## Background

A regional emergency service carries medicines, radios and spare parts to villages and masts cut off by floods or snow. It buys by tender, and its stations share aircraft and spares. It needs an electric heavy-lift delivery quadcopter that folds, so that two people can take it out of a van, through a doorway and onto rough ground.

## Goals

- Carry 15 kg. The load and its release unit, up to 260 mm high together, hang below the aircraft while it stands.
- Hover for 12 minutes at full payload and land with a fifth of the charge left.
- Give thrust of at least 1.5 times the loaded weight at nominal battery voltage.
- Let one person fold and unfold it, change batteries and cut the power by hand, without tools.
- Accept any arm on any aircraft without fitting or matching.
- Show the ground crew where each rotor is in the dark.

## Constraints

- 1,400 mm between opposite rotors, to suit the service's landing pads and flight settings.
- Folded and standing: within 800 x 800 mm and 700 mm high.
- Mass with batteries and without payload: 27 kg at most.
- Supply: 51.8 V nominal and 6.2 kW in loaded hover, to suit the service's chargers and field generators.
- Flown in rain and dust. Electronics protected to IP65.
- Landings at up to 1 m/s with full payload leave no lasting damage.
- The service's release unit is fixed by four M4 screws on a 50 mm square, under the centre of mass.
- 300 aircraft a year.

---

**What the rotors must lift**

I budget 24 kg for the aircraft, so 39 kg takes off. That is 383 N, or 96 N a rotor. At the brief's limit it would be 42 kg and 103 N. For strength I take 170 N on one rotor, its full thrust.

The rotors stand 990 mm from their neighbours. I choose a 684 mm propeller, which leaves 306 mm between tips. I estimate 3.2 N m at 3,850 rpm for 96 N, and 5.7 N m at 5,100 rpm for 168 N. A larger propeller would hover on less power, but torque for a given thrust grows with diameter. At 42 kg mine needs 3.45 N m, and a 762 mm one would need 3.8. The motor is rated at 3.5 N m, with 6.5 at peak, so 684 mm stays for now. At 42 kg that leaves about 1% on an estimate: the winding's heat in loaded hover must be measured, and a motor of higher rating chosen if it runs too hot.

The motor drives the propeller directly. It is a bought 96 x 16 mm stator and magnet ring at 125 rpm/V, in my own base and cap. Two 6001 bearings with centres 25 mm apart carry a 12 mm shaft.

**Getting 1,400 mm through a doorway**

Unfolded, the motors alone span 1,098 mm, so the arms must fold. Folding them down would put the hinge pin across the arm. Thrust would only press that joint against its stop, with 170 N x 365 mm = 62 N m, but the 430 mm arms would hang from 485 mm down to 55 mm above rough ground. I turn the pin upright instead. The arms swing 135 degrees sideways and form a square round the body. In steady flight the motor's reaction, 5.7 N m at full speed, is then the main load in the folding direction.

A rigid propeller would spoil this. Turned along its folded arm, it would reach 148 + 342 = 490 mm from the centre, 980 mm across. So each blade has a pivot, 32 mm from the rotor axis, and folds back along the arm. The folded aircraft is about 680 mm square.

**A joint with no play that gloves can close**

An over-centre clip would be quicker, but it leaves the joint's play to wear. I use a screwed sleeve. The fixed hinge half ends in a threaded cradle, open on one side, and the arm swings into it. A threaded shell on the arm fills the opening. The ribbed sleeve runs over both, and a cone inside it draws them together. It slides 32 mm, then takes 38 mm of thread at 7 mm lead, about five and a half turns. The thrust's 62 N m bears on the cradle's closed top and bottom; over its 62 mm that is at least 1 kN at each end.

Any arm must fit any aircraft, so the two halves of the thread have to lie on one helix. Cut at random angles they could be half a lead apart, 3.5 mm, and the sleeve has only 1.08 mm of axial play. I therefore clock both halves: the groove's middle passes one side 43 mm from the pivot, within 2 degrees. That costs 2 x 7 x 2/360 = 0.08 mm. With the pin's play and the machining tolerances I estimate a worst step of half a millimetre.

The hinge pieces in the thread are 6061 aluminium, anodised against wear. A disc spring of 1,200 N on two phenolic linings holds a folded arm by friction.

The outer arm is a 40 x 37 mm carbon tube, at 61 N m / 1,683 mm³ = 36 MPa. The stub is 40 x 36 mm aluminium, because screws key it at both ends. It sees 170 N x 557 mm = 95 N m at its outer saddle, which is 44 MPa. Two saddles 48 mm apart hold it between 3 mm plates. The outer one carries 2.1 kN, about 1.1 kN in each M4 bolt.

**Blades that stay on and keep their pitch**

A 56 g blade with its mass centred about 150 mm out pulls 0.056 x 0.15 x 534² = 2.4 kN at full speed. Its eye has 2 x 4.9 x 12 mm of section, so the mean stress is 20 MPa; I expect a peak near 68 MPa at the bore. Two 7075 bars hold each pivot from above and below, so each end of the M5 bolt takes about half the pull, at most 1.32 kN, or 93 MPa of shear.

The aircraft need 2,400 blades a year, in two hands. I mould them in polyphthalamide with 30% glass. Glass-filled nylon would cost less, but damp softens it far more, which would leave little margin against flutter at 5,100 rpm. The section is thickest near a quarter of the chord, which keeps the mass close to the lift and resists twisting. Blades are paired to 0.1 g and replaced in pairs.

**Body, bay and legs**

The canopy is moulded ASA: satellite signals pass it and sunlight doesn't spoil it. Thermoforming would not give its eight screw bosses. The tub below is moulded glass-filled nylon. Rubber seals close the rim, the arm ports and the battery leads, and a bung closes each stub. A membrane vent lets the barometer feel outside pressure.

Two packs of 51.8 V and 20 Ah, 4.6 kg each, stand side by side in a bay of folded 1.5 mm sheet. The payload nuts sit in the bay's 2.5 mm floor, so the load hangs from the frame through the side walls and, in part, the legs. The end door drops when a spring plunger is pulled. Both battery plugs stand outside it, so pulling them cuts the power.

Upright legs under the frame would give a track of only 237 mm. I splay them 21 degrees, and the skids stand 569 mm apart. Legs and skids are 7075 tube, 1.5 mm thick. A brace ties each pair of legs; I size it for 100 N, about a quarter of the loaded weight, as when one foot catches.

**Current out to the rotors**

Hover takes about 30 A a pod. With the speed controllers in the body, three 42 A phase leads would cross each hinge. I put the controller under its motor, potted in an aluminium tray, so two 12 AWG leads and two signal pairs go through the tubes. A lamp closes each arm's end.

**Building and servicing**

The landing gear and bay come first, then the tub, the lower plate, the stubs and the deck. Each arm is finished on the bench, with its sleeve slid on before the pod. It is pinned to its hinge and its plugs are drawn through the stub. They are reached under a hatch in the deck, below the canopy. Propellers and batteries go on last.

**Check against the brief**

The model that follows doesn't yet have the changes asked for below. Sleeve catches, thread covers, arm fuses, packs and plugs to IP65, a stronger bay and a lower hover power must come before its release.

- Payload 15 kg: to be tested in flight; the lift and hover figures include it. Height under the bay: met, 300 mm below the screw heads for the 260 asked.
- Release unit: met for its screws, with four M4 nuts on a 50 mm square at the middle of the bay floor. The centre of mass is to be checked by weighing.
- Hover: 2 x 20 Ah x 51.8 V x 0.8 / 6.2 kW = 16 minutes. To be tested against the 12 asked. The power is missed by estimate: it has nothing to spare under the brief's 6.2 kW, and each kilogram added to the 39 takes about 1.5 / 39 = 4% more. The 1.8 kg for wiring and a stronger bay make it about 6.6 kW, and the hover 15 minutes. That weight must be saved elsewhere, or a larger propeller fitted on a motor of more torque; which of them is to be worked out.
- Thrust: 4 x 168 / 383 = 1.75 by estimate. To be tested. It falls to about 1.4 on packs run down to 46 V.
- Folding, battery change and isolation without tools: met, since sleeves, plunger, straps and plugs all work by hand. Whether one person can manage their forces is to be tested.
- Interchangeable arms: missed in part, since an arm moved to a corner that turns the other way needs other blades and its motor's direction changed. Would the service accept arms of two kinds, each marked for its two corners of every aircraft? The hinge alone wouldn't stop a wrong one. At the hinge the estimated step fits the play; to be tested on first pieces.
- Rotor lights: met, one at each arm's end.
- Rotor diagonal: met, 1,400 mm. Folded size: met, about 680 mm square and 597 mm high, within 800 and 700.
- Mass: to be weighed. I budget 24 kg, with perhaps half a kilogram more for wiring. The bay's floor and walls weigh about 0.8 kg; 2.6 times as thick, they would add 1.3 kg and make it 25.8 kg.
- Supply voltage: met, 51.8 V.
- IP65 for the electronics: to be tested. The packs, with their protection circuits, and their plugs stand outside the sealed tub and aren't yet specified to IP65; they must be.
- Landing at 1 m/s: missed. I expect the legs to spring back from 1.3 m/s, but the loaded bay to take a set above about 0.8 m/s. Its floor and walls must be strengthened to match the legs, which takes (1.3 / 0.8)² = 2.6 times the energy and leaves room for error in my estimate; their thickness is to be worked out, then drop-tested.
- 300 a year: the processes suit it; not costed.

Other weak spots remain. The blades' margin against flutter is unproved: first mouldings must be spun after conditioning, to beyond full speed. The arm feeds have no fuses, because a blown one would bring the aircraft down. Each still needs one against fire, which carries the current of full thrust and blows only on a short. Its rating and its room on the distribution board are to be worked out. The hinge threads are open to grit, and the sleeves have no catch: they rely on hand tightness and need a check before each flight. Each sleeve must get a spring catch that holds it when tight and lifts with a gloved thumb. How it fits beside the next arm's folded pod is to be worked out. Each thread also needs a cover against grit while the arm is folded, which isn't in the model yet.

design.py (build123d, millimetres) builds the pieces and their assembly, and ends with product, the parts list, where each made piece names the folder of its shop programs. Its other words: bodies: what moves as one, the first standing still; joins: how the copies of a body hold; joints: a tree, each at 0 in the pose drawn; stops: copies that meet at the end of a range; order: each copy with the way it comes from, and how far; show: about six seconds of the product at work; carries: the load of its use; yearly: how many are made in a year; spec: the ratings, loads, sizes and flows of such a product; drives: what moves each axis; tools: tool points with their payload; balances: it walks, flies, swims or balances; harnesses: wires and cables with their ends, holds and runs, cut to length. Part 1 of 3:

FILE: design.py
"""Folding heavy-lift quadcopter, 1,400 mm between opposite rotors, standing with its arms and blades folded."""

import functools
import math

from build123d import *


# Screw holes
CLEAR = {2: 2.4, 3: 3.4, 4: 4.5, 5: 5.5, 6: 6.6}
KEY_HOLE = {3: 3.2, 4: 4.2}  # for a pin, or a screw's tip that serves as one
PITCH = {3: 0.5, 4: 0.7, 5: 0.8, 6: 1.0}
BOARD_HOLE = 3.2
SQUEEZED = 0.8  # what is left of a rubber seal's or cushion's thickness when fitted
CLINCH = {3: (4.2, 6.3, 1.5), 4: (5.4, 7.9, 2.0)}  # self-clinching nuts: hole, body, height

# Skeleton
ARM_Z = 485
AZIMUTHS = (-45, 45, 135, 225)
PIVOT_R, PIVOT_OFF = 335, 28
ARM_L = 700 - PIVOT_R
FOLD, FOLD_SPARE = 135, 3
TUBE_D, TUBE_BORE, STUB_BORE = 40, 37, 36

# Canopy and tub: a quarter of the plan runs from the nose over the corner to the waist
NOSE, CORNER, WAIST = (60, 173), (144, 89), (126, 0)
RIM_Z, NOSE_RIM_Z, DIP_Y = 513, 489, 138
CANOPY_WALL, CANOPY_DRAFT, CANOPY_EDGE = 2, 2, 4
CANOPY_ROWS = [(0, 580, 74, 563, 532), (45, 576, 78, 558, 532), (90, 563, 90, 545, 530), (122, 550, 102, 534, 523),
               (150, 536, 114, 523, 514), (180, 519, 126, 511, 503)]  # y, crown, crease x, crease z, shoulder
CANOPY_SCREWS, CANOPY_SEAT_Z, CANOPY_BOSS_D = [(128, 72), (50, 150)], 529, 9
TUB_Z, TUB_TOP, TUB_WALL = 448, 517.5, 2.5
TUB_ROWS = [(TUB_Z, 11, 5.6, 8), (471, 7, 5, 5), (486, 4.6, 4.6, 4.6), (TUB_TOP, 4.2, 4.2, 4.2)]  # z, inset of nose, corner face, side
TUB_RIBS, TUB_RIB_PITCH, TUB_RIB_W, TUB_RIB_H = 6, 10, 7, 1.8
TUB_FACET_X, TUB_FACET_W, TUB_FACET_H = 37, 9, 1
PORT_D, COLLAR_D, COLLAR_BORE = 45, 51, 39
SEAL_WALL, SEAL_TOP, SEAL_DROP, SEAL_WASHER = 2.7, 1.5, 4, (5.5, 3, 1)

# Frame inside the tub
PLATE_T, CLAMP_H, CLAMP_W, CLAMP_L, CLAMP_GAP, CLAMP_BOLT = 3, 25, 10, 58, 1, 24.5
CLAMP_R, CLAMP_RAIL, CLAMP_WINDOW_R, CLAMP_SCREW, CLAMP_TAP = (95, 143), 4, 7.5, 15, 6
CLAMP_SPAN = CLAMP_R[1] - CLAMP_R[0]
HATCH_SIDE, HATCH_T, HATCH_SCREW, HATCH_OPENING = 114, 2, 51, [(20, 72), (60, 32)]
LOWER_Z, UPPER_Z = ARM_Z - CLAMP_H - PLATE_T, ARM_Z + CLAMP_H
DECK_Z = UPPER_Z + PLATE_T
PILLARS, PILLAR_TAP, SPACER_D, SPACER_BORE = [(30, 135), (106, 42)], 9, 8, 5
STUB_START, STUB_LEAD_IN = CLAMP_R[0] - CLAMP_W / 2, 1
BUNG_D, BUNG_T, BUNG_BORE, BUNG_SLIT = STUB_BORE + 0.6, 8, 9.5, 0.2
PDB_SIDE, PDB_T, PDB_HOLE, PDB_POST = 84, 2, 36, 15
PDB_POWER_R, PDB_SIGNAL_Y, PDB_AUX = 23, 17, 33
LEAD_X, LEAD_PITCH, LEAD_HOLE = 20, 11, 4.4
GROMMET_Y, GROMMET_D, GROMMET_BORE = 115, 28, 5.5  # the hole passes a battery plug
VENT_Y, VENT_HOLE, VENT_D, VENT_T = -90, 20, 29, 0.3  # in the floor, sheltered by the bay

# Arm hinge: x from the pivot, along the stub
SOCKET_X, SOCKET_D, STUB_END, PASSAGE_D = -67, 46, -15, 32
GUSSET_X, FLANGE_X, FLANGE_HALF, EAR_R = -24, -3, 25, 8
CRADLE_D, CRADLE_X, OPEN_Y = 40.2, -0.3, -7
MOUTH_X, POCKET_X, POCKET_Y, POCKET_R = -3, -13.5, -14, 5.5
SPIGOT_D, SPIGOT_END, NOSE_D = 45, 62, 44
THREAD_D, THREAD_ROOT, THREAD_LEAD, THREAD_TIP, THREAD_ANGLE, THREAD_X = 49, 45.2, 7, 3.4, 30, (15, 50)
THREAD_PHASE_X, THREAD_PHASE_TOL = 43, 2  # on both halves the groove's middle passes +Y, square to the split, at this x, within so many degrees
HINGE_SCREWS_X, FLANGE_SCREW_Z, HINGE_SPOT = (-58, -28), 18, (16, 0.8)
FOLD_WASHER, FOLD_SPRING = (15, 6.4, 1.1), (12.5, 6.2, 1.1)  # 1,200 N draw the ears in on two linings, which hold the folded arm with 4 N m
FOLD_PLAY, FOLD_WIDTH_TOL = 0.06, 0.02  # off the knuckle's width, so that the linings slide in after anodising; the band of each width in the fork
KNUCKLE_R, KNUCKLE_HALF, PIVOT_BORE, PLUG_BORE, PLUG_MOUTH, PIN_X = 7.5, (38 - FOLD_PLAY) / 2, 6.1, 33, 35, 56
SHELL_X, SHELL_GAP, RIB_DEPTH = EAR_R + 0.5, 0.2, 1.5
SHELL_FLAT_X, SHELL_FLAT_Y = (-20, 2), -23  # the flat on the chucking end of the shell's blank, which clocks its thread to its pin hole
SLEEVE_L, SLEEVE_RIB_L, SLEEVE_D, SLEEVE_RIB_D, SLEEVE_RIBS = 70, 46, 52.4, (53, 54.8), 36
SLEEVE_BORE, SLEEVE_GROOVE, SLEEVE_TIP, SLEEVE_RELIEF, SLEEVE_LIP = 45.6, 49.6, 3.5, (36, 44), 54  # its groove has room for the step at the spigot's seams
SLEEVE_TURNS = 10  # from locked to parked on the tube, clear of the thread
SLEEVE_LOCKED_X = EAR_R + 4  # where its cone meets the nose; the 4 mm left to the flange take up play and wear
SLEEVE_THREAD_X = THREAD_PHASE_X - 5.5 * THREAD_LEAD - SLEEVE_LOCKED_X

# Pod: x from the rotor axis outward, z from the tube's axis
POD_HALF, POD_R, POD_NECK, POD_BORE = 46, 22.5, 19.5, 40.1
LUG_HALF, LUG_END, RAIL_HALF, RAIL_Z, PINCH_Z, PINCH_X = 8, 30, 14, (-36.5, -33), -27.5, (-36, -8, 20)
RAIL_NOTCHES = [(-POD_HALF - 1, -33), (-17, -11), (10, 16)]
POD_SLIT, POD_SLOT_X, POD_HOLE_X, POD_RIVET_X, RIVET_D, RIVET_HOLE = 4, 24, 9, 37, 4, 4.1
LUG_RECESS, LUG_RECESS_X = (18, 6, 1.5), [(a + b) / 2 for a, b in zip(PINCH_X, PINCH_X[1:])]
WINDOW_X, WINDOW = 33, (19, 24)  # passes the arm's plugs
TRAY_X, TRAY_HALF, TRAY_Z, TRAY_WALL, TRAY_FLOOR, TRAY_CORNER = (-85, 45), 30, (20.5, 38), 2, 25, 5
TRAY_SCREWS = [(x, y) for x in (-12, 17) for y in (-15.5, 15.5)]
PLATE_SCREWS = [(x, y) for x in (-33, 39) for y in (-26, 26)]
HOOD_SCREWS = [(-65, -26), (-65, 26)]
MOTOR_PLATE_X, MOTOR_PLATE_T, HOOD_TOP = -55, 5, 55
POTTING_Z, DRAINS, DRAIN_D = 35.5, [(-75, -25), (-75, 25)], 3
ESC_X, ESC_HALF, ESC_Z, BOARD_T = (-82, 42), 22, 28, 1.6
ESC_HOLES = [(-68, 0), (31, -17), (31, 17)]
FET_X, LEG_PITCH, FET_BODY, CHOKE_AT, CHOKE_BODY = (-47.5, -33.3), 13, (10.4, 9.9, 2.3), (13.5, 16), (6, 6, 4.5)
CAN_D, CAN_PITCH, CAN_X = 10, 10.6, -75.5
CANS = [(CAN_X, (k - 1.5) * CAN_PITCH) for k in range(4)] + [(CAN_X + CAN_PITCH, side * 1.5 * CAN_PITCH) for side in (-1, 1)]
ESC_PHASE_X, STATOR_LEAD_X, PHASE_PITCH, PHASE_WINDOW = -61.5, -40, 7.3, (12, 27, 5.3)
ESC_LEAD_PITCH, ESC_LEAD_HOLE, ESC_SIGNAL_X, ESC_LAMP_X, GAP_PAD_X = 7, 2.8, 26.5, 39.5, (-54, -21)
DOME_R, DOME_H, DOME_WALL, DOME_BOX = 22, 18, 1.8, (25, 39, 10)
DOME_SCREWS, DOME_FLUTES = [(-15.5, 19.5), (15.5, 19.5)], 24
LAMP_D, LAMP_Z, LAMP_SCREW, LAMP_LEAD_Y, LAMP_LEAD_HOLE, LAMP_SEAL_T = 33, 5, 11, -11, 2, 1

# Motor
BASE_Z = TRAY_Z[1] + MOTOR_PLATE_T
MOTOR_R, BASE_R, BASE_RIM, RING_Z, CAP_TOP, PAD_TOP = 54, 49, (49.5, 52.3), (53, 76), 83, 84.5
FOOT_SQUARE, PILOT_D, PILOT_Z, BASE_FLOOR = 40, 34, 41, 45.5  # motor foot: four M4 on a 40 mm square
BASE_DRAIN_R, BASE_DRAIN_D = 43, 8  # they open beyond the motor plate's edges
SHAFT_D, BEARING_D, BEARING_W, RACE_D = 12, 28, 8, 17.1  # bearing 6001
SEAT_D = BEARING_D - 0.025  # tight to 95 C; the bearings go into the heated base with retaining compound, which holds to 150 C
TOWER_D, TOWER_TOP = 36, 74
STATOR_R, STATOR_Z, SLOTS, POLES, AIR_GAP, RING_R = 48, (57, 73), 36, 42, 0.5, (51.5, 53.5)
CAP_STEP, CAP_UNDER, CAP_VENTS, CAP_VENT_TOP, PAD_R = 77, 81, 12, 78.5, 20
CAP_BORE, SHAFT_HEAD_D, SHAFT_FOOT, SHAFT_TAP, RETAINER_T = 13, 15, PILOT_Z + 0.5, 10, 2
BEARING_SPACER = (16, SHAFT_D + 0.2, TOWER_TOP - PILOT_Z - 2 * BEARING_W)

# Propeller
PROP_CIRCLE, BLADE_PIVOT, BAR_W, BAR_POST = 31, 32, 20, 16.5  # propeller face: four screws on a 31 mm circle
LOWER_BAR_T, SHIM_T, UPPER_BAR_T, BUSH_D = 6, 0.5, 4, 12
ROOT_H, ROOT_R = 12, 11
SHIM_D, CUSHION_T = 20, 1.5
BAR_GAP, UPPER_BAR_POCKET, BOSS_D, BOSS_H = ROOT_H + 2 * SHIM_T + SQUEEZED * CUSHION_T, 2, 16, 1
BLADE_BUSH = (BUSH_D, 5.1, BAR_GAP)
# A rotor lifts 96 N, its share of 39 kg, at 3,850 rpm and 3.2 N m, and 168 N at 5,100 rpm and 5.7 N m
# A blade then pulls 1.4 and 2.4 kN, which is 39 and 68 MPa in its eye. Blades are paired to 0.1 g, and each bell is balanced with its hub
BLADE_ROWS = [  # span, lead, trail, thickness, thickness of the edges, pitch, camber
    (0, 10.5, 10.5, 4.5, 4, 0, 0), (16, 12.5, 12.5, 4.5, 3.8, 4, 0.1), (32, 18.5, 18.5, 4.5, 3, 11, 0.8), (52, 25.5, 25, 4.5, 1.8, 14, 2.1),
    (74, 28, 27, 4.5, 0.8, 14.5, 3.1), (110, 26, 25.5, 4.5, 0.8, 14, 3.1), (160, 22, 22, 4.2, 0.8, 13.5, 2.6), (220, 18, 18, 3.6, 0.8, 12, 2.2),
    (280, 14.5, 14.5, 3, 0.8, 10.5, 1.7), (310, 12.5, 12.5, 2.7, 0.8, 9.5, 1.5)]
BLADE_CONE = 1  # degrees that the blade rises, so that its own pull bears the lift's bending
# The section is stiff in torsion and thickest a quarter of the chord behind its nose: its mass lies near its lift, which helps it to keep its pitch and resist flutter; the margin is still to be tested
BLADE_CURVE = [(0, 0, 0), (0.08, 1.4, 1.9), (0.5, 1.25, 0.6), (1, 0, 0)]  # shares of the chord, the camber and the thickness
BLADE_RIB, BLADE_UNDER_RIB, BLADE_STOP = 2.4, 3, 101.2
BLADE_UNDER_RIBS = [(-7.5, 4.5), (7.5, 1)]  # across the blade, and the height at which each ends within it
BLADE_FOLD = [(93.5, -90.5), (93.5, -90), (95.5, -88.5), (91, -93)]  # on each arm: outer blade, inner blade
HANDS = (-1, 1, -1, 1)  # 1 turns clockwise, seen from above; two of each hand

# Battery bay
BAY_X, BAY_Y, BAY_Z, WALL_T, FLOOR_T = 90, 119, 305, 1.5, 2.5
BAY_FLANGE, BAY_FLANGE_Y, HANGER = 20, 80, (78, 73)
END_FLANGE, END_SCREW_Y, END_SCREW_Z = 32, 94, (313, 412)
SLOT_W, END_SLOT_Z, END_SLOT_PITCH, SIDE_SLOT_PITCH = 12, 317, 25.5, 27
FLOOR_PLAN = [(67, 133), (71, 123), (97, 123), (99, 98), (123, 81), (153, 74), (153, 60), (123, 50), (110, 28)]
FLOOR_EAR_X, PAYLOAD_HOLE = 146, (25, 25)
PACK, PACK_GAP, PLUG, PLUG_IN = (82, 225, 120), 2, (26, 45, 13), 10
PAD_W, PAD_T, PAD_CORNER, PAD_X, FLOOR_PAD_L, WALL_PAD_L = 16, 5, 4, (12, 61), 200, 170
BUFFER_D, BUFFERS = 10, [(-74, 380), (74, 380)]
STRAP_X, STRAP_W, STRAP_T, STRAP_NOTCH = 54, 20, 1.5, (26, 14)
DOOR_Z, DOOR_FLANGE, DOOR_PLAY, DOOR_NOTCH = (311.5, 446), 20, 0.5, (78, 90)
DOOR_PIVOT, DOOR_LATCH, DOOR_OPEN = (108.5, 317.5), (107, 436.5), 94.5  # y and z
SHOULDER_D, SHOULDER_L, SHOULDER_THREAD = 4, 2.5, 3
LATCH_HOLE, LATCH_PIN, LATCH_EYE, LATCH_STROKE = 8.3, 6.3, 6.8, 7.8

# Landing gear
SPLAY, LEG_Y, LEG_D, SKID_D, GEAR_WALL = 21, 67, 20, 18, 1.5
FOOT_D, FOOT_Y, FOOT_GROOVES, SKID_HALF = 31, (184, 247), (221, 237), 242
FOOT_BORE, LEG_VENT_AT, LEG_VENT_D = SKID_D - 0.4, 290, 2.5
SKID_Z = FOOT_D / 2
LEG_TOP_X = (CLAMP_R[1] + CLAMP_BOLT) / math.sqrt(2)
LEG_BOLT = (CLAMP_R[1] - CLAMP_BOLT) / math.sqrt(2) - LEG_Y
LEAN, UPRIGHT = math.sin(math.radians(SPLAY)), math.cos(math.radians(SPLAY))
LEG_RUN = (TUB_Z - SKID_Z) / UPRIGHT
SKID_X = LEG_TOP_X + LEG_RUN * LEAN
TEE_HALF, TEE_H, TEE_WALL, TEE_PAD, TEE_SCREW, TEE_GAP = 18, 30, 2.2, 11.3, 20, 0.3
BRACE_AT, BRACE_H, BRACE_T, BRACE_SCREW, BRACE_COLLAR_H, LEG_COLLAR_D, SLIT = 126, 18, 12, 18, 25, 25, 1.8
BRACE_HEAD_HOLE, BRACE_LUGS, BRACE_REACH, BRACE_END = 6.2, BRACE_T - 4, BRACE_SCREW + 5, LEG_Y - LEG_COLLAR_D / 2 - 1
FLOOR_COLLAR_AT, FLOOR_COLLAR_H, FLOOR_LUG_T, FLOOR_LUG_STEP, PINCH_AT = 322, 12, 6, 4.5, 15.5
COLLAR_EAR, COLLAR_CAP_EAR, COLLAR_REACH, COLLAR_LUG = 7, 5, PINCH_AT + 3.5, 31.5
LEG_SOCKET_D, LEG_SOCKET_FLATS, LEG_SOCKET_L, LEG_SEAT, LEG_CROSS = 27, 25, 34, 9, 22

# Avionics on the deck: centre, size
TAPE_T, SOCKET_H = 1.5, 7
AVIONICS = {"Flight controller": ((0, 0), (48, 64, 22)), "Power module": ((0, 108), (54, 36, 16)), "CAN hub": ((80, 0), (36, 56, 14)),
            "Radio": ((-82, 0), (44, 62, 18)), "Satellite receiver": ((0, -118), (48, 48, 14))}
SOCKETS = {  # the side, how far along it, the plug
    "Flight controller": {"pods": ((0, -1), 0, "JST GH 9"), "power": ((1, 0), 22, "JST GH 6"), "CAN": ((1, 0), 4, "JST GH 4"), "radio": ((-1, 0), 4, "JST GH 6")},
    "Power module": {"in": ((0, -1), 0, "XT30"), "5 V": ((1, 0), 0, "JST GH 6"), "12 V": ((-1, 0), 0, "JST GH 4")},
    "CAN hub": {"in": ((-1, 0), -20, "JST GH 4"), "out": ((0, -1), 0, "JST GH 4")},
    "Radio": {"data": ((1, 0), -20, "JST GH 6"), "power": ((0, 1), 0, "JST GH 4"), "aerial 1": ((0, -1), 10, "SMA"), "aerial 2": ((0, -1), -10, "SMA")},
    "Satellite receiver": {"CAN": ((1, 0), 0, "JST GH 4")}}
SOCKET_MOUTHS = {"JST GH 4": (6.4, 4.4, 3), "JST GH 6": (9, 4.4, 3), "JST GH 9": (12.7, 4.4, 3), "XT30": (10.4, 5.4, 6), "SMA": (8.2, 8.2, 4)}
AERIAL, AERIAL_Y, AERIAL_Z = (40, 12, 1), 28, 493

# Electrics
VOLTS, POD_AMPS, PHASE_AMPS, PHASES = 51.8, 30, 42, "UVW"
PACK_PADS = [("J1", "J2"), ("J13", "J14")]  # plus and minus of each pack
ARM_SIGNALS = ["PWM", "RETURN", "CAN_H", "CAN_L"]
FLIGHT_SIGNALS = ["PWM1", "PWM2", "PWM3", "PWM4", "GND", "CAN_H", "CAN_L", "AMPS1", "AMPS2"]

LOW = (Align.CENTER, Align.CENTER, Align.MIN)
HIGH = (Align.CENTER, Align.CENTER, Align.MAX)
CUT, KEEP = Mode.SUBTRACT, Mode.INTERSECT


# ---------------------------------------------------------------- shared features

def quad(x, y):
    return [(x, y), (-x, y), (-x, -y), (x, -y)]


def all_round(quarter):
    """A whole outline from the quarter that runs from +y to +x."""
    half = quarter + [(x, -y) for x, y in reversed(quarter) if y]
    return [p for p in half + [(-x, y) for x, y in reversed(half)] if p[0]][::-1]


def polar(r, angle, aside=0):
    c, s = math.cos(math.radians(angle)), math.sin(math.radians(angle))
    return r * c - aside * s, r * s + aside * c


def block(xs, ys, zs, mode=Mode.ADD):
    """A box between three pairs of coordinates."""
    with Locations(tuple(sum(pair) / 2 for pair in (xs, ys, zs))):
        Box(*(abs(b - a) for a, b in (xs, ys, zs)), mode=mode)


def outline(points, plane=Plane.XY, radius=0):
    with BuildSketch(plane) as sketch:
        Polygon(*points, align=None)
        if radius:
            fillet(sketch.vertices(), radius)
    return sketch.sketch


def turned(points, axis=Axis.Z, mode=Mode.ADD):
    """Revolves a profile of (diameter, station) about X or Z."""
    flat = [(d / 2, s) if axis.direction.Z else (s, d / 2) for d, s in points]
    revolve(outline(flat, Plane.XZ), axis, mode=mode)


def drilled(at, along, d, depth):
    with Locations(Plane(at, z_dir=along)):
        Cylinder(d / 2, depth, align=LOW, mode=CUT)


def tapped(at, along, d, depth):
    """A blind thread, drilled three pitches deeper."""
    drilled(at, along, d, depth)
    drilled(at, along, d - PITCH[d], depth + 3 * PITCH[d])


def holes(points, d):
    """Round holes in the sketch in hand."""
    with Locations(*points):
        Circle(d / 2, mode=CUT)


def ring(outside, bore, height):
    with BuildPart() as part:
        with BuildSketch():
            Circle(outside / 2)
            Circle(bore / 2, mode=CUT)
        extrude(amount=height)
    return part.part


def between(rows, x):
    """The row at x, on smooth curves through the rows."""
    k = max(i for i in range(len(rows) - 1) if rows[i][0] <= x)
    before, a, b, after = rows[max(k - 1, 0)], rows[k], rows[k + 1], rows[min(k + 2, len(rows) - 1)]
    h = b[0] - a[0]
    t = (x - a[0]) / h
    return [(1 + 2 * t) * (1 - t) ** 2 * q + t * (1 - t) ** 2 * h * (r - p) / (b[0] - before[0]) + t * t * (3 - 2 * t) * r
            + t * t * (t - 1) * h * (s - q) / (after[0] - a[0]) for p, q, r, s in zip(before, a, b, after)]


CLAMP_BOLTS = [polar(r, a, t) for a in AZIMUTHS for r in CLAMP_R for t in (-CLAMP_BOLT, CLAMP_BOLT)]
LEG_BOLTS = quad(LEG_TOP_X, LEG_Y + LEG_BOLT) + quad(LEG_TOP_X, LEG_Y - LEG_BOLT)
SPACERS = [p for pillar in PILLARS for p in quad(*pillar)]
FRAME_BOLTS = [p for p in CLAMP_BOLTS if abs(p[0]) < LEG_TOP_X - 1]
CLAMP_SCREWS = {side: [polar(r, a, side * t) for a in AZIMUTHS for r, t in zip(CLAMP_R, (CLAMP_SCREW, -CLAMP_SCREW))] for side in (-1, 1)}  # lower, upper
STUB_KEYS, HATCH_SCREWS = [polar(CLAMP_R[0], a) for a in AZIMUTHS], quad(HATCH_SCREW, HATCH_SCREW)
TUB_BUSHES = LEG_BOLTS + quad(*HANGER)
PDB_POSTS = [polar(PDB_HOLE, a, PDB_HOLE) for a in AZIMUTHS]
CANOPY_HOLES = [p for screw in CANOPY_SCREWS for p in quad(*screw)]
PROP_SCREWS = [polar(PROP_CIRCLE / 2, a) for a in AZIMUTHS]
MOTOR_SCREWS = quad(FOOT_SQUARE / 2, FOOT_SQUARE / 2)
BASE_DRAINS = [polar(BASE_DRAIN_R, a) for a in (-90, 0, 90)]
PORT_R = sum(CORNER) / math.sqrt(2) - TUB_ROWS[2][2]


# ---------------------------------------------------------------- canopy, tub and frame

def plan(nose, corner=None, side=None):
    """The body's plan, set in from the canopy's rim at the nose, the corner faces and the sides."""
    corner, side = nose if corner is None else corner, nose if side is None else side
    slope = (CORNER[0] - WAIST[0]) / CORNER[1]
    end, diagonal, waist = NOSE[1] - nose, sum(CORNER) - corner * math.sqrt(2), WAIST[0] - side * math.hypot(1, slope)
    y = (diagonal - waist) / (1 + slope)
    return all_round([(diagonal - end, end), (diagonal - y, y), (waist, 0)])


def plan_face(z, *insets):
    with BuildSketch(Plane.XY.offset(z)) as sketch:
        Polygon(*plan(*insets), align=None)
        fillet([v for v in sketch.vertices() if abs(v.Y) > 1], max(9 - min(insets), 2))
        fillet([v for v in sketch.vertices() if abs(v.Y) < 1], 9 + min(insets))
    return sketch.sketch


def canopy_section(y, drop):
    """Across the canopy: crown, crease, hollow flank and shoulder."""
    _, crown, x, crease, shoulder = between([(-CANOPY_ROWS[1][0], *CANOPY_ROWS[1][1:]), *CANOPY_ROWS], abs(y))
    rise, flank = crown - crease, crease - shoulder
    side = [(0.4 * x, crown - 0.14 * rise), (0.8 * x, crown - 0.58 * rise), (x - 6, crown - 0.8 * rise), (x + 2, crease - 0.05 * flank),
            (x + 12, crease - 0.38 * flank), (x + 28, crease - 0.82 * flank), (x + 48, shoulder), (x + 76, shoulder - 1)]
    points = [(-u, z - drop) for u, z in reversed(side)] + [(0, crown - drop)] + [(u, z - drop) for u, z in side]
    steps = (35, 70, 82, 90, 101, 118, 138, 166)
    with BuildSketch(Plane.XZ.offset(-y)) as sketch:
        with BuildLine():
            add(Edge.make_spline([Vector(p) for p in points], parameters=[*(-s for s in reversed(steps)), 0, *steps]))
            Polyline(points[-1], (points[-1][0], TUB_Z), (points[0][0], TUB_Z), points[0])
        make_face()
    return sketch.sketch


@functools.cache
def canopy_body(inset):
    """The solid under the canopy's skin, or under a surface that far inside it."""
    taper, reach = math.tan(math.radians(CANOPY_DRAFT)), CANOPY_ROWS[-1][0]
    with BuildPart() as part:
        loft([plan_face(z, inset + (z - RIM_Z) * taper) for z in (NOSE_RIM_Z - 10 - inset, CANOPY_ROWS[0][1] + 5)], ruled=True)
        loft([canopy_section(y, 1.1 * inset) for y in range(-reach, reach + 1, 30)], mode=KEEP)
        fillet(part.faces().sort_by(Axis.Z)[-1].edges(), CANOPY_EDGE - inset)
    return part.part


def under_rim(lift=0):
    """All that lies below the canopy's rim, which dips at both noses."""
    line = [(DIP_Y, RIM_Z + lift), (NOSE[1] - 5, NOSE_RIM_Z + lift), (300, NOSE_RIM_Z + lift), (300, 400)]
    with BuildPart() as part:
        extrude(outline(line + [(-y, z) for y, z in reversed(line)], Plane.YZ), 300, both=True)
    return part.part


def canopy_screw_room():
    """The recess for a screw's head with the hole under it, from the seat."""
    with BuildPart() as part:
        turned([(0, DECK_Z - CANOPY_SEAT_Z), (CLEAR[3], DECK_Z - CANOPY_SEAT_Z), (3.8, 0), (6.2, 0), (6.8, 15), (0, 15)])
    return part.part


def make_canopy():
    with BuildPart() as room:
        add(canopy_body(CANOPY_WALL))
        with Locations(*[(x, y, DECK_Z) for x, y in CANOPY_HOLES]):  # bosses down to the deck
            Cone(CANOPY_BOSS_D / 2 - 0.5, CANOPY_BOSS_D / 2 + 1, 35, align=LOW, mode=CUT)
    with BuildPart() as part:
        add(canopy_body(0))
        add(room.part, mode=CUT)
        add(under_rim(), mode=CUT)
        screw_room = canopy_screw_room()
        with Locations(*[(x, y, CANOPY_SEAT_Z) for x, y in CANOPY_HOLES]):
            add(screw_room, mode=CUT)
    return part.part


def tub_body(inset=0):
    with BuildPart() as part:
        loft([plan_face(z + inset * (z == TUB_Z), *(i + inset for i in insets)) for z, *insets in TUB_ROWS], ruled=True)
    return part.part


def make_tub():
    (z0, low, *_), (z1, middle, *_), (z2, high, *_) = TUB_ROWS[:3]
    rib = [(NOSE[1] - high - 0.2, z2), (NOSE[1] - middle + TUB_RIB_H, z1), (NOSE[1] - low + TUB_RIB_H + 1, z0 + 6), (NOSE[1] - low - 0.5, z0 + 4),
           (NOSE[1] - middle - 1, z1)]
    with BuildPart() as one_rib:
        extrude(outline(rib, Plane.YZ), TUB_RIB_W, both=True)
        half = TUB_RIB_W / 2
        extrude(outline([(-half + 0.4, z0), (half - 0.4, z0), (half + 0.4, z2), (-half - 0.4, z2)], Plane.XZ), 200, both=True, mode=KEEP)
    with BuildPart() as facet:  # one on each side of the ribs
        extrude(outline([rib[0], (NOSE[1] - middle + TUB_FACET_H, z1), (NOSE[1] - low + TUB_FACET_H + 1, z0 + 6), *rib[3:]], Plane.YZ),
                TUB_FACET_W / 2, both=True)
    with BuildPart() as part:
        add(tub_body())
        add(tub_body(TUB_WALL), mode=CUT)
        with PolarLocations(0, 2), GridLocations(TUB_RIB_PITCH, 0, TUB_RIBS, 1):
            add(one_rib.part)
        with PolarLocations(0, 2), GridLocations(2 * TUB_FACET_X, 0, 2, 1):
            add(facet.part)
        with Locations(*[(x, y, TUB_Z) for x, y in TUB_BUSHES]):  # bosses under the lower plate
            Cone(SPACER_D / 2 + 1.9, SPACER_D / 2 + 1.7, LOWER_Z - TUB_Z, align=LOW)
            Cone(SPACER_D / 2 + 0.05, SPACER_D / 2 + 0.15, LOWER_Z - TUB_Z, align=LOW, mode=CUT)
        for azimuth in AZIMUTHS:
            drilled((*polar(PORT_R - 6, azimuth), ARM_Z), (*polar(1, azimuth), 0), PORT_D, 12)
        for x in (-LEAD_X, LEAD_X):  # battery leads
            drilled((x, GROMMET_Y, TUB_Z), (0, 0, 1), GROMMET_D, TUB_WALL)
        drilled((0, VENT_Y, TUB_Z), (0, 0, 1), VENT_HOLE, TUB_WALL)  # under the membrane vent
    return part.part


def make_canopy_seal():
    """A channel that sits on the tub's rim; the canopy's skirt squeezes its outer leg"""
    rim = TUB_ROWS[-1][1]
    with BuildPart() as part:
        extrude(plan_face(-SEAL_DROP, rim - SEAL_WALL) - plan_face(-SEAL_DROP, rim + TUB_WALL + 1), SEAL_DROP + SEAL_TOP, dir=(0, 0, 1))
        extrude(plan_face(-SEAL_DROP, rim) - plan_face(-SEAL_DROP, rim + TUB_WALL), SEAL_DROP, dir=(0, 0, 1), mode=CUT)
    return part.part


def grommet(flange, neck, lip, play, bore, centres):
    """Its groove takes the tub's wall, from z = 0 down."""
    with BuildPart() as part:
        turned([(0, -TUB_WALL - 2), (flange - 3, -TUB_WALL - 2), (flange - 2, -TUB_WALL - play), (neck, -TUB_WALL - play), (neck, play), (flange, play),
                (flange, lip), (0, lip)])
        fillet(part.edges().filter_by(GeomType.CIRCLE).sort_by(Axis.Z)[-1], lip / 2)
        for x in centres:
            drilled((x, 0, lip), (0, 0, -1), bore, lip + TUB_WALL + 2)
    return part.part


def make_port_collar():
    """The stub squeezes it against the port."""
    return grommet(COLLAR_D, PORT_D, 4.5, 0.3, COLLAR_BORE, [0])


def make_lead_grommet():
    """Its flanges pinch the tub's floor, and each lead has a tight hole of its own"""
    return grommet(GROMMET_D + 6, GROMMET_D + 0.4, 2, -0.35, GROMMET_BORE, [-LEAD_PITCH / 2, LEAD_PITCH / 2])


def frame_plate(quarter, windows):
    with BuildSketch() as sketch:
        Polygon(*all_round(quarter), align=None)
        fillet(sketch.vertices(), 5)
        for x, y, w, h in windows:
            with Locations(*set(quad(x, y))):
                RectangleRounded(w, h, 6, mode=CUT)
        with PolarLocations(sum(CLAMP_R) / 2 + 5, 4, 45):
            RectangleRounded(18, 30, 6, mode=CUT)
        holes(LEG_BOLTS + SPACERS, CLEAR[4])
    return sketch.sketch


def make_lower_plate():
    with BuildPart() as part:
        with BuildSketch():
            add(frame_plate([(70, 143), (125, 88), (125, 44), (104, 26)], [(0, 0, 72, 30), (0, 94, 64, 62), (78, 0, 30, 56)]))
            holes(FRAME_BOLTS, CLINCH[4][0])
            holes(quad(*HANGER), CLEAR[4])
            holes(CLAMP_SCREWS[-1], CLEAR[3])
            holes(PDB_POSTS, 3)
        extrude(amount=PLATE_T)
    return part.part


def make_upper_plate():
    """The deck."""
    with BuildPart() as part:
        with BuildSketch():
            add(frame_plate([(20, 143), (42, 157), (60, 157), (134.5, 82), (126.5, 44), (106, 26)], [(0, 106, 30, 20)]))
            add(outline(all_round(HATCH_OPENING), radius=6), mode=CUT)
            holes(FRAME_BOLTS + STUB_KEYS, CLEAR[4])
            holes(CLAMP_SCREWS[1], CLEAR[3])
            holes(CANOPY_HOLES + HATCH_SCREWS, 3)
        extrude(amount=PLATE_T)
    return part.part


def root_clamp_section():
    with BuildSketch() as sketch:
        with Locations((0, CLAMP_H)):
            Rectangle(CLAMP_L, CLAMP_H - CLAMP_GAP / 2, align=(Align.CENTER, Align.MAX))
        Circle(TUBE_D / 2, mode=CUT)
    return sketch.sketch


def make_root_clamp():
    """Half a clamp: the tube lies along z, the plate at +y. Rails join its two saddles and take the arm's bending into the plane of the plates."""
    with BuildPart() as part:
        extrude(root_clamp_section(), (CLAMP_SPAN + CLAMP_W) / 2, both=True)
        with BuildSketch(Plane.XZ):
            RectangleRounded(CLAMP_L - 2 * CLAMP_RAIL, CLAMP_SPAN - CLAMP_W, CLAMP_WINDOW_R)
        extrude(amount=CLAMP_H, both=True, mode=CUT)
        for x, z in quad(CLAMP_BOLT, CLAMP_SPAN / 2):
            drilled((x, 0, z), (0, 1, 0), CLEAR[4], CLAMP_H)
        drilled((0, 0, -CLAMP_SPAN / 2), (0, 1, 0), 4, CLAMP_H)  # the screw that keys the stub upright
        for side in (-1, 1):  # two screws fix it to its plate on the bench
            tapped((side * CLAMP_SCREW, CLAMP_H, -side * CLAMP_SPAN / 2), (0, -1, 0), 3, CLAMP_TAP)
    return part.part


def make_deck_hatch():
    """Carries the flight controller; the distribution board and the arms' plugs are reached under it"""
    with BuildPart() as part:
        with BuildSketch():
            RectangleRounded(HATCH_SIDE, HATCH_SIDE, 6)
            with GridLocations(0, HATCH_SIDE, 1, 2):
                RectangleRounded(30, 54, 6, mode=CUT)
            holes(HATCH_SCREWS, CLEAR[3])
        extrude(amount=HATCH_T)
    return part.part


def make_tub_bush():
    """Takes a bolt's clamping force past the tub's plastic"""
    return ring(SPACER_D, SPACER_BORE, LOWER_Z - TUB_Z)


def make_frame_spacer():
    with BuildPart() as part:
        Cylinder(SPACER_D / 2, 2 * CLAMP_H, align=LOW)
        tapped((0, 0, 0), (0, 0, 1), 4, PILLAR_TAP)
        tapped((0, 0, 2 * CLAMP_H), (0, 0, -1), 4, PILLAR_TAP)
    return part.part


def make_distribution_board():
    with BuildPart() as part:
        with BuildSketch():
            RectangleRounded(PDB_SIDE, PDB_SIDE, 4)
            holes(quad(PDB_HOLE, PDB_HOLE), BOARD_HOLE)
            holes([polar(x + aside, -AZIMUTHS[0]) for x, aside in quad(LEAD_X, LEAD_PITCH / 2)], LEAD_HOLE)
        extrude(amount=PDB_T)
    return part.part


# ---------------------------------------------------------------- arms

HINGE_SCREW_WAYS = [(0, 0, 1), (0, 1, 0), (0, -1, 0)]
FLANGE_SCREW_X = (FLANGE_X + EAR_R) / 2
SPIGOT_PROFILE = [(SPIGOT_D, THREAD_X[0]), (THREAD_D, THREAD_X[0]), (THREAD_D, THREAD_X[1] - 1), (SPIGOT_D, THREAD_X[1]), (NOSE_D, SPIGOT_END)]
SOCKET_PROFILE = [(SOCKET_D - 1, SOCKET_X), (SOCKET_D, SOCKET_X + 0.5), (SOCKET_D, GUSSET_X)]
SOCKET_BORE = [(TUBE_D + 1.1, SOCKET_X), (TUBE_D + 0.1, SOCKET_X + 0.5), (TUBE_D + 0.1, STUB_END)]
CRADLE_BORE = [(CRADLE_D, SPIGOT_END), (CRADLE_D, CRADLE_X), (PASSAGE_D + 2, CRADLE_X), (PASSAGE_D, CRADLE_X - 1)]


def make_stub():
    """x from the pivot."""
    with BuildPart() as part:
        with BuildSketch(Plane.YZ.offset(STUB_START - PIVOT_R)):
            Circle(TUBE_D / 2)
            Circle(STUB_BORE / 2, mode=CUT)
        extrude(amount=PIVOT_R + STUB_END - STUB_START)
        chamfer(part.faces().sort_by(Axis.X)[0].outer_wire().edges(), STUB_LEAD_IN)
        for x in HINGE_SCREWS_X:
            for way in HINGE_SCREW_WAYS:
                drilled((x, 0, 0), way, KEY_HOLE[3], TUBE_D)
        drilled((CLAMP_R[0] - PIVOT_R, 0, 0), (0, 0, 1), KEY_HOLE[4], TUBE_D)
    return part.part


def make_tube_bung():
    """Slit, to go round the threaded leads with a bead of sealant between them; the stub squeezes it shut"""
    with BuildPart() as part:
        add(ring(BUNG_D, BUNG_BORE, BUNG_T))
        block((0, BUNG_D), (-BUNG_SLIT / 2, BUNG_SLIT / 2), (0, BUNG_T), CUT)
    return part.part


def thread_groove(tip_d, open_d, tip, first, turns):
    """Cuts a right-hand trapezoid groove along X; its middle passes +Y at x = first."""
    mouth = tip / 2 + abs(open_d - tip_d) / 2 * math.tan(math.radians(THREAD_ANGLE / 2))
    section = outline([(-tip / 2, tip_d / 2), (tip / 2, tip_d / 2), (mouth, open_d / 2), (-mouth, open_d / 2)])
    path = Plane.YZ * Edge.make_helix(THREAD_LEAD, THREAD_LEAD, tip_d / 2)
    turn = sweep(section, path, is_frenet=True, mode=Mode.PRIVATE)
    for k in range(turns):
        add(Pos(first + k * THREAD_LEAD, 0, 0) * turn, mode=CUT)


@functools.cache
def threaded_spigot():
    """The whole thread, which the hinge body and the thread shell share between them."""
    with BuildPart() as part:
        turned([(TUBE_D + 0.1, EAR_R), (SPIGOT_D, EAR_R), *SPIGOT_PROFILE, (TUBE_D + 0.1, SPIGOT_END)], Axis.X)
        thread_groove(THREAD_ROOT, THREAD_D + 1, THREAD_TIP, THREAD_PHASE_X - 5 * THREAD_LEAD, 7)
    return part.part


def make_hinge_body():
    ear_y, half = -PIVOT_OFF - EAR_R, FLANGE_HALF
    with BuildPart() as part:
        with BuildSketch():
            Polygon((EAR_R, half), (FLANGE_X, half), (FLANGE_X, 0), (GUSSET_X, 0), (GUSSET_X, -half), (FLANGE_X, ear_y + 0.6), (EAR_R, -PIVOT_OFF), align=None)
            with Locations((0, -PIVOT_OFF)):
                Circle(EAR_R)
        extrude(amount=half, both=True)
        with BuildSketch(Plane.YZ.offset(GUSSET_X)):
            Circle(half)
        extrude(amount=FLANGE_X - GUSSET_X)
        turned([(0, SOCKET_X), *SOCKET_PROFILE, (0, GUSSET_X)], Axis.X)
        add(threaded_spigot())
        turned([(0, SOCKET_X), *SOCKET_BORE, (PASSAGE_D, STUB_END), *CRADLE_BORE[::-1], (0, SPIGOT_END)], Axis.X, CUT)
        # the side by which the arm swings in, and the room for its knuckle between the ears
        block((EAR_R, SPIGOT_END + 1), (ear_y, OPEN_Y), (-half, half), CUT)
        for x, y in ((MOUTH_X, 0), (POCKET_X, POCKET_Y)):
            with BuildSketch(Plane.XZ.offset(-y)), Locations((x + 50, 0)):
                RectangleRounded(100, CRADLE_D + 0.02, POCKET_R)
            extrude(amount=-ear_y + 1, mode=CUT)
        drilled((0, -PIVOT_OFF, -half), (0, 0, 1), PIVOT_BORE, 2 * half)
        with BuildSketch(Plane.XY.offset(half)):  # hollows between the gusset's ribs
            for x, y, length, angle in ((2, -11, 18, 90), (-6, -12, 18, 100), (-14, -13, 18, 115)):
                with Locations((x, y)):
                    SlotOverall(length, 4, rotation=angle)
        extrude(amount=-RIB_DEPTH, mode=CUT)
        drilled((sum(HINGE_SCREWS_X) / 2, 0, SOCKET_D / 2), (0, 0, -1), *HINGE_SPOT)
        for x in HINGE_SCREWS_X:
            for way in HINGE_SCREW_WAYS:
                drilled((x, 0, 0), way, 3, SOCKET_D)
        for z in (-FLANGE_SCREW_Z, FLANGE_SCREW_Z):
            tapped((FLANGE_SCREW_X, half, z), (0, -1, 0), 3, 7)
    return part.part


PLUG_PROFILE = [(TUBE_BORE - 0.2, KNUCKLE_R), (TUBE_BORE - 0.2, SPIGOT_END - 1), (TUBE_BORE - 1.2, SPIGOT_END)]


def make_knuckle():
    """The moving half of the hinge: a plug in the arm tube, its end ring, and the eye for the pivot."""
    with BuildPart() as part:
        with BuildSketch() as eye:
            with Locations((0, -PIVOT_OFF)):
                Circle(KNUCKLE_R)
                Rectangle(KNUCKLE_R, PIVOT_OFF, align=Align.MIN)
            fillet(eye.vertices().sort_by_distance((0, KNUCKLE_R - PIVOT_OFF))[0], POCKET_R)
            holes([(0, -PIVOT_OFF)], PIVOT_BORE)
        extrude(amount=KNUCKLE_HALF, both=True)
        turned([(0, 0), (TUBE_D, 0), (TUBE_D, KNUCKLE_R), *PLUG_PROFILE, (0, SPIGOT_END)], Axis.X)
        turned([(0, -1), (PLUG_MOUTH + 2, -1), (PLUG_BORE, (PLUG_MOUTH - PLUG_BORE) / 2), (PLUG_BORE, SPIGOT_END), (0, SPIGOT_END)], Axis.X, CUT)
        drilled((PIN_X, 0, 0), (0, -1, 0), KEY_HOLE[3], TUBE_D)
    return part.part


def make_thread_shell():
    """Lies on the arm tube and makes the spigot's thread whole when the arm is straight. Its thread and its split faces are clocked to the pin hole."""
    with BuildPart() as part:
        add(threaded_spigot())
        block((SHELL_X, SPIGOT_END + 1), (-THREAD_D, OPEN_Y - SHELL_GAP), (-THREAD_D, THREAD_D), KEEP)
        drilled((PIN_X, 0, 0), (0, -1, 0), KEY_HOLE[3], TUBE_D)
    return part.part


def make_arm_tube():
    with BuildPart() as part:
        with BuildSketch(Plane.YZ.offset(KNUCKLE_R)):
            Circle(TUBE_D / 2)
            Circle(TUBE_BORE / 2, mode=CUT)
        extrude(amount=ARM_L + POD_HALF - KNUCKLE_R)
        with BuildSketch(), Locations((ARM_L + WINDOW_X + WINDOW[0] / 2, 0)):  # notch for the leads
            RectangleRounded(2 * WINDOW[0], WINDOW[1], 4)
        extrude(amount=TUBE_D, mode=CUT)
        drilled((ARM_L + POD_RIVET_X, -TUBE_D, 0), (0, 1, 0), RIVET_HOLE, 2 * TUBE_D)  # in one jig with the pin's hole: they set the rotor upright
        drilled((PIN_X, 0, 0), (0, -1, 0), KEY_HOLE[3], TUBE_D)
    return part.part


def sleeve_section():
    step, (low, high) = 360 / SLEEVE_RIBS, SLEEVE_RIB_D
    return [polar(d / 2, (k + f) * step) for k in range(SLEEVE_RIBS) for d, f in ((low, 0.1), (high, 0.25), (high, 0.75), (low, 0.9))]


def nose_d(station):
    """The sleeve's cone, which closes on the spigot's nose."""
    return round(SPIGOT_D + 0.04 - (SPIGOT_D - NOSE_D) * (station + SLEEVE_LOCKED_X - THREAD_X[1]) / (SPIGOT_END - THREAD_X[1]), 2)


SLEEVE_OUTSIDE = [(SLEEVE_D - 0.4, 0), (SLEEVE_D + 3.6, 3), (SLEEVE_D + 3.6, SLEEVE_RIB_L - 4), (SLEEVE_D, SLEEVE_RIB_L), (SLEEVE_D, SLEEVE_L - 14),
                  (SLEEVE_D - 4, SLEEVE_L - 8), (SLEEVE_D - 4, SLEEVE_L - 1), (SLEEVE_D - 6, SLEEVE_L)]
SLEEVE_INSIDE = [(SLEEVE_BORE + 2, 0), (SLEEVE_BORE, 1), (SLEEVE_BORE, SLEEVE_RELIEF[1] - 0.5), (nose_d(SLEEVE_RELIEF[1] + 1), SLEEVE_RELIEF[1] + 1),
                 (nose_d(SLEEVE_LIP), SLEEVE_LIP), (TUBE_D + 0.3, SLEEVE_LIP), (TUBE_D + 0.3, SLEEVE_L)]


def make_lock_sleeve():
    """x from its mouth."""
    with BuildPart() as part:
        turned(SLEEVE_OUTSIDE + SLEEVE_INSIDE[::-1], Axis.X)
        thread_groove(SLEEVE_GROOVE, SLEEVE_BORE - 0.4, SLEEVE_TIP, SLEEVE_THREAD_X, 7)
        drilled((SLEEVE_RELIEF[0], 0, 0), (1, 0, 0), SLEEVE_GROOVE + 0.2, SLEEVE_RELIEF[1] - SLEEVE_RELIEF[0])
        extrude(outline(sleeve_section(), Plane.YZ), SLEEVE_L, dir=(1, 0, 0), mode=KEEP)
    return part.part


# ---------------------------------------------------------------- pods

def pod_clamp_section():
    """A slit ring for a 40 mm tube, flat on top, with two lugs and their rails below."""
    with BuildSketch(Plane.YZ) as sketch:
        Circle(POD_R)
        Rectangle(2 * POD_NECK, POD_R, align=(Align.CENTER, Align.MIN))
        Rectangle(2 * LUG_HALF, -RAIL_Z[0], align=(Align.CENTER, Align.MAX))
        with Locations((0, sum(RAIL_Z) / 2)):
            RectangleRounded(2 * RAIL_HALF, RAIL_Z[1] - RAIL_Z[0], 1)
        Circle(POD_BORE / 2, mode=CUT)
        Rectangle(POD_SLIT, 40, align=(Align.CENTER, Align.MAX), mode=CUT)
    return sketch.sketch

def make_pod_clamp():
    """Two rivets clock it and keep it on the tube, so the pinch screws need only 1 N m."""
    with BuildPart() as part:
        extrude(pod_clamp_section(), POD_HALF, both=True)
        block((LUG_END, POD_HALF), (-RAIL_HALF, RAIL_HALF), (RAIL_Z[0], -POD_R), CUT)
        for notch in RAIL_NOTCHES:
            block(notch, (-POD_R, POD_R), (RAIL_Z[0], RAIL_Z[1] + 0.5), CUT)
        with BuildSketch(Plane.XZ):
            with GridLocations(2 * POD_SLOT_X, 0, 2, 1):
                SlotOverall(17, 5, rotation=90)
            with GridLocations(2 * POD_HOLE_X, 0, 2, 1):
                Circle(KEY_HOLE[3] / 2)
            with Locations((POD_RIVET_X, 0)):
                Circle(RIVET_HOLE / 2)
        extrude(amount=POD_R, both=True, mode=CUT)
        for side in (-1, 1):
            with BuildSketch(Plane.XZ.offset(side * LUG_HALF)), Locations(*[(x, PINCH_Z) for x in LUG_RECESS_X]):
                SlotOverall(*LUG_RECESS[:2])
            extrude(amount=-side * LUG_RECESS[2], mode=CUT)
        with BuildSketch(), Locations((WINDOW_X, 0)):
            RectangleRounded(*WINDOW, 4)
        extrude(amount=POD_R, mode=CUT)
        for x, y in TRAY_SCREWS:
            tapped((x, y, POD_R), (0, 0, -1), 4, 7)
        for x in PINCH_X:
            drilled((x, 0, PINCH_Z), (0, 1, 0), CLEAR[4], LUG_HALF)
            drilled((x, 0, PINCH_Z), (0, -1, 0), 4, LUG_HALF)
        for y, z in DOME_SCREWS:
            tapped((POD_HALF, y, z), (-1, 0, 0), 3, 8)
    return part.part


def tray_plan(z, inset=0):
    with BuildSketch(Plane.XY.offset(z)) as sketch, Locations((sum(TRAY_X) / 2, 0)):
        RectangleRounded(TRAY_X[1] - TRAY_X[0] - 2 * inset, 2 * (TRAY_HALF - inset), TRAY_CORNER - inset * 0.75)
    return sketch.sketch


def tray_room(top):
    """The pocket, with a post at each screw in its wall, and a boss and two ledges under the board"""
    x0, x1, y, post = TRAY_X[0] + TRAY_WALL, TRAY_X[1] - TRAY_WALL, TRAY_HALF - TRAY_WALL, ESC_HALF + 0.5
    (hood, _), (inner, _), (outer, _), (far, ledge) = HOOD_SCREWS[0], PLATE_SCREWS[0], PLATE_SCREWS[-1], ESC_HOLES[-1]
    side = [(inner + 9, y), (inner + 3, post), (inner - 3, post), (inner - 9, y), (hood + 9, y), (hood + 3, post), (x0, post)]
    ends = {ESC_Z: [(x1, post), (outer - 3, post), (outer - 9, y)], TRAY_FLOOR: [(x1, ledge - 4), (far - 5, ledge - 4), (far - 5, y)]}
    with BuildPart() as part:
        for z, end in ends.items():
            extrude(outline(end + side + [(u, -v) for u, v in reversed(end + side)], Plane.XY.offset(z), 3.5), top - z, dir=(0, 0, 1))
        drilled((*ESC_HOLES[0], 0), (0, 0, 1), 7, ESC_Z)
    return part.part


def make_controller_tray():
    (inner, _), (outer, _) = PLATE_SCREWS[0], PLATE_SCREWS[-1]
    with BuildPart() as part:
        extrude(tray_plan(TRAY_Z[0]), TRAY_Z[1] - TRAY_Z[0])
        add(tray_room(TRAY_Z[1]), mode=CUT)
        for x, y in DRAINS:  # what comes down through the motor runs off the potting and out below
            with BuildSketch(Plane.XY.offset(POTTING_Z)):
                SlotCenterPoint((x, y / 2), (x, y), 7)
            extrude(amount=TRAY_Z[1] - POTTING_Z, mode=CUT)
            drilled((x, y, 0), (0, 0, 1), DRAIN_D, POTTING_Z)
        with BuildSketch(Plane.XY.offset(POD_R)):  # seat on the clamp
            RectangleRounded(2 * POD_HALF + 8, 2 * POD_NECK + 0.2, 3.5)
        extrude(amount=-5, mode=CUT)
        for x in (inner, outer):  # flats for the heads of the motor plate's screws
            block((x - 4, x + 4 if x < 0 else TRAY_X[1]), (-TRAY_HALF, TRAY_HALF), (0, POD_R), CUT)
        with BuildSketch(), Locations((WINDOW_X, 0)):
            RectangleRounded(*WINDOW, 4)
        extrude(amount=ESC_Z, mode=CUT)
        for points, d in ((TRAY_SCREWS, CLEAR[4]), (PLATE_SCREWS, CLEAR[3]), (ESC_HOLES, 3)):
            for u, v in points:
                drilled((u, v, 0), (0, 0, 1), d, TRAY_Z[1])
        for u, v in HOOD_SCREWS:
            tapped((u, v, TRAY_Z[1]), (0, 0, -1), 3, 7)
    return part.part


def make_controller_board():
    with BuildPart() as part:
        with BuildSketch():
            with Locations((sum(ESC_X) / 2, 0)):
                RectangleRounded(ESC_X[1] - ESC_X[0], 2 * ESC_HALF, 3)
            holes(ESC_HOLES, BOARD_HOLE)
            holes([(WINDOW_X, side * ESC_LEAD_PITCH / 2) for side in (-1, 1)], ESC_LEAD_HOLE)
        extrude(amount=BOARD_T)
    return part.part


def make_gap_pad():
    with BuildPart() as part:
        block(GAP_PAD_X, (-20, 20), (TRAY_FLOOR, ESC_Z))
    return part.part


def make_window_seal():
    """Sealant round the leads: it holds them, and dams the potting"""
    with BuildPart() as part:
        with BuildSketch(Plane.XY.offset(POD_R)), Locations((WINDOW_X, 0)):
            RectangleRounded(*WINDOW, 4)
        extrude(amount=ESC_Z - POD_R)
    return part.part


def make_potting():
    """Fills the tray over the board and all its joints"""
    with BuildPart() as part:
        add(tray_room(POTTING_Z))
        add([make_gap_pad(), make_window_seal(), Pos(0, 0, ESC_Z) * make_controller_board()], mode=CUT)
        for points, z, d, length in ((TRAY_SCREWS, TRAY_FLOOR, 4, 0), (ESC_HOLES, ESC_Z, 3, BOARD_T)):
            across, high, _ = HEADS["ISO7380"][d]
            for x, y in points:
                drilled((x, y, z), (0, 0, 1), across, length + high)
        for x, y in CANS:
            drilled((x, y, ESC_Z), (0, 0, 1), CAN_D, POTTING_Z)
        for points, body in (([(x, k * LEG_PITCH) for x in FET_X for k in (-1, 0, 1)], FET_BODY), ([CHOKE_AT], CHOKE_BODY)):
            with Locations(*[(x, y, ESC_Z + BOARD_T) for x, y in points]):
                Box(*body, align=LOW, mode=CUT)
    return part.part


def make_motor_plate():
    with BuildPart() as part:
        with BuildSketch():
            add(tray_plan(0))
            with Locations((MOTOR_PLATE_X, 0)):
                Rectangle(100, 100, align=(Align.MAX, Align.CENTER), mode=CUT)
            with Locations((STATOR_LEAD_X - 2.5, 0)):  # phase leads, under the motor's foot
                RectangleRounded(*PHASE_WINDOW, mode=CUT)
            holes([(0, 0)], PILOT_D + 0.3)
            holes(MOTOR_SCREWS, CLEAR[4])
            holes(PLATE_SCREWS, 3)
        extrude(amount=MOTOR_PLATE_T)
    return part.part


def make_controller_hood():
    """Covers the capacitors; z from the tray's rim."""
    x0, x1, top = TRAY_X[0] + 2, MOTOR_PLATE_X - 0.1, HOOD_TOP - TRAY_Z[1]
    with BuildPart() as part:
        extrude(tray_plan(0), MOTOR_PLATE_T)
        block((x1, TRAY_X[1]), (-TRAY_HALF, TRAY_HALF), (0, top), CUT)
        with BuildSketch():
            with Locations(((x0 + x1) / 2, 0)):
                RectangleRounded(x1 - x0, 52, 2)
            holes(HOOD_SCREWS, 6.6)
        extrude(amount=top)
        with BuildSketch(), Locations(((x0 + x1) / 2, 0)):
            RectangleRounded(x1 - x0 - 3.6, 43, 3.5)
        extrude(amount=top - TRAY_WALL, mode=CUT)
        for x, y in HOOD_SCREWS:
            drilled((x, y, 0), (0, 0, 1), CLEAR[3], top)
    return part.part


def dome_bulb(inset):
    """z from the clamp's end, y up."""
    with BuildPart() as part:
        Cone(DOME_R - inset, DOME_R - inset - 1, DOME_H - inset, align=LOW)
        fillet(part.edges().sort_by(Axis.Z)[-1], 9 - inset)
    return part.part


def dome_box(inset):
    """The window box under the bulb."""
    wide, low, deep = DOME_BOX
    with BuildPart() as part:
        with BuildSketch(), Locations((0, -low / 2)):
            RectangleRounded(wide - 2 * inset, low - 2 * inset, 5 - inset)
        extrude(amount=deep - inset, taper=2)
    return part.part


def dome_flange():
    with BuildSketch() as sketch:
        Circle(POD_R + 0.5)
        for x, y in DOME_SCREWS:
            SlotCenterPoint((x / 2, y / 2), (x, y), 7)
    return sketch.sketch


def make_lamp_seal():
    """Sticks to the dome's rim and shuts the lamp in; the leads pass a tight hole"""
    with BuildPart() as part:
        with BuildSketch():
            add(dome_flange())
            holes(DOME_SCREWS, CLEAR[3])
            holes([(0, LAMP_LEAD_Y)], LAMP_LEAD_HOLE)
        extrude(amount=LAMP_SEAL_T)
    return part.part


def make_lamp_dome():
    with BuildPart() as part:
        add([dome_bulb(0), dome_box(0)])
        extrude(dome_flange(), 2)
        for d in (8, 18):  # lens rings
            turned([(d - 3, DOME_H - 0.2), (d + 3, DOME_H - 0.2), (d + 0.6, DOME_H + 0.6), (d - 0.6, DOME_H + 0.6)])
        with PolarLocations(DOME_R - 0.8, DOME_FLUTES):
            Cone(1.5, 0.8, DOME_H / 2, align=LOW)
        with BuildSketch(Plane.XY.offset(DOME_BOX[2])), Locations((0, 8 - DOME_BOX[1])), GridLocations(5, 0, 4, 1):  # ribs on the box
            SlotOverall(12, 2.4, rotation=90)
        extrude(amount=0.5, taper=30)
        add(dome_bulb(DOME_WALL), mode=CUT)
        add(dome_box(DOME_WALL) - Cone(DOME_R, DOME_R + 0.5, DOME_H, align=LOW, mode=Mode.PRIVATE), mode=CUT)  # the bulb's wall runs all round
        with Locations((-LAMP_SCREW, 0, LAMP_Z + BOARD_T), (LAMP_SCREW, 0, LAMP_Z + BOARD_T)):  # bosses for the board
            Cone(2.3, 2.5, DOME_H - LAMP_Z - BOARD_T - 1, align=LOW)
            Cone(0.9, 0.82, 7, align=LOW, mode=CUT)
        for x, y in DOME_SCREWS:
            drilled((x, y, 0), (0, 0, 1), CLEAR[3], 2)
    return part.part


def make_lamp_board():
    with BuildPart() as part:
        with BuildSketch():
            Circle(LAMP_D / 2)
            holes([(-LAMP_SCREW, 0), (LAMP_SCREW, 0)], CLEAR[2])
        extrude(amount=BOARD_T)
    return part.part


# ---------------------------------------------------------------- motors

BASE_UNDER = [(PILOT_D - 1, PILOT_Z), (PILOT_D, PILOT_Z + 0.5), (PILOT_D, BASE_Z), (2 * BASE_R, BASE_Z), (2 * BASE_R, BASE_RIM[0] - 1),
              (2 * MOTOR_R, BASE_RIM[0] + 1), (2 * MOTOR_R, BASE_RIM[1])]
BASE_TOWER = [(TOWER_D - 1, TOWER_TOP), (TOWER_D - 0.05, TOWER_TOP - 0.5), (TOWER_D - 0.05, STATOR_Z[0]), (TOWER_D + 4, STATOR_Z[0]), (TOWER_D + 4, BASE_RIM[1])]


def bearing_seat(face, way):
    return [(BEARING_D + 1, face), (SEAT_D, face + way * 0.5), (SEAT_D, face + way * BEARING_W), (BEARING_D - 3, face + way * BEARING_W)]


def make_motor_base():
    with BuildPart() as part:
        turned(BASE_UNDER + BASE_TOWER[::-1] + bearing_seat(TOWER_TOP, -1) + bearing_seat(PILOT_Z, 1)[::-1])
        with BuildSketch(Plane.XY.offset(BASE_FLOOR)) as pockets:  # four pockets between the spokes
            Circle(BASE_R - 1.5)
            Circle(TOWER_D / 2 + 3, mode=CUT)
            for angle in (-45, 45):
                Rectangle(2 * MOTOR_R, 9, rotation=angle, mode=CUT)
            fillet([v for v in pockets.vertices() if abs(v.Y) > 1], 5.3)
        extrude(amount=10, mode=CUT)
        with BuildSketch(), Locations((STATOR_LEAD_X, 0)):  # phase leads
            RectangleRounded(*PHASE_WINDOW)
        extrude(amount=BASE_FLOOR, mode=CUT)
        for x, y in BASE_DRAINS:  # water leaves the other three pockets here, and cooling air comes in
            drilled((x, y, 0), (0, 0, 1), BASE_DRAIN_D, BASE_FLOOR)
        for x, y in MOTOR_SCREWS:
            drilled((x, y, 0), (0, 0, 1), 4, TOWER_TOP)
    return part.part


def make_stator():
    with BuildPart() as part:
        with BuildSketch(Plane.XY.offset(STATOR_Z[0])):
            Circle(STATOR_R)
            with PolarLocations(0, SLOTS, 180 / SLOTS):
                Polygon((36, -1.5), (46.3, -2.4), (46.3, -1), (49, -1), (49, 1), (46.3, 1), (46.3, 2.4), (36, 1.5), align=None, mode=CUT)
            with PolarLocations(26.5, 10):
                Circle(5.8, mode=CUT)
            Circle(TOWER_D / 2, mode=CUT)
        extrude(amount=STATOR_Z[1] - STATOR_Z[0])
    return part.part


def make_winding():
    low, high = STATOR_Z
    with BuildPart() as coil:
        block((36.2, 46), (-2.9, 2.9), (low - 2.5, high + 2.5))
        block((36, 47), (-1.7, 1.7), (low, high), CUT)
    with BuildPart() as part:
        turned([(76, low - 3), (86, low - 3), (86, low - 2), (76, low - 2)])
        with PolarLocations(0, SLOTS):
            add(coil.part)
    return part.part
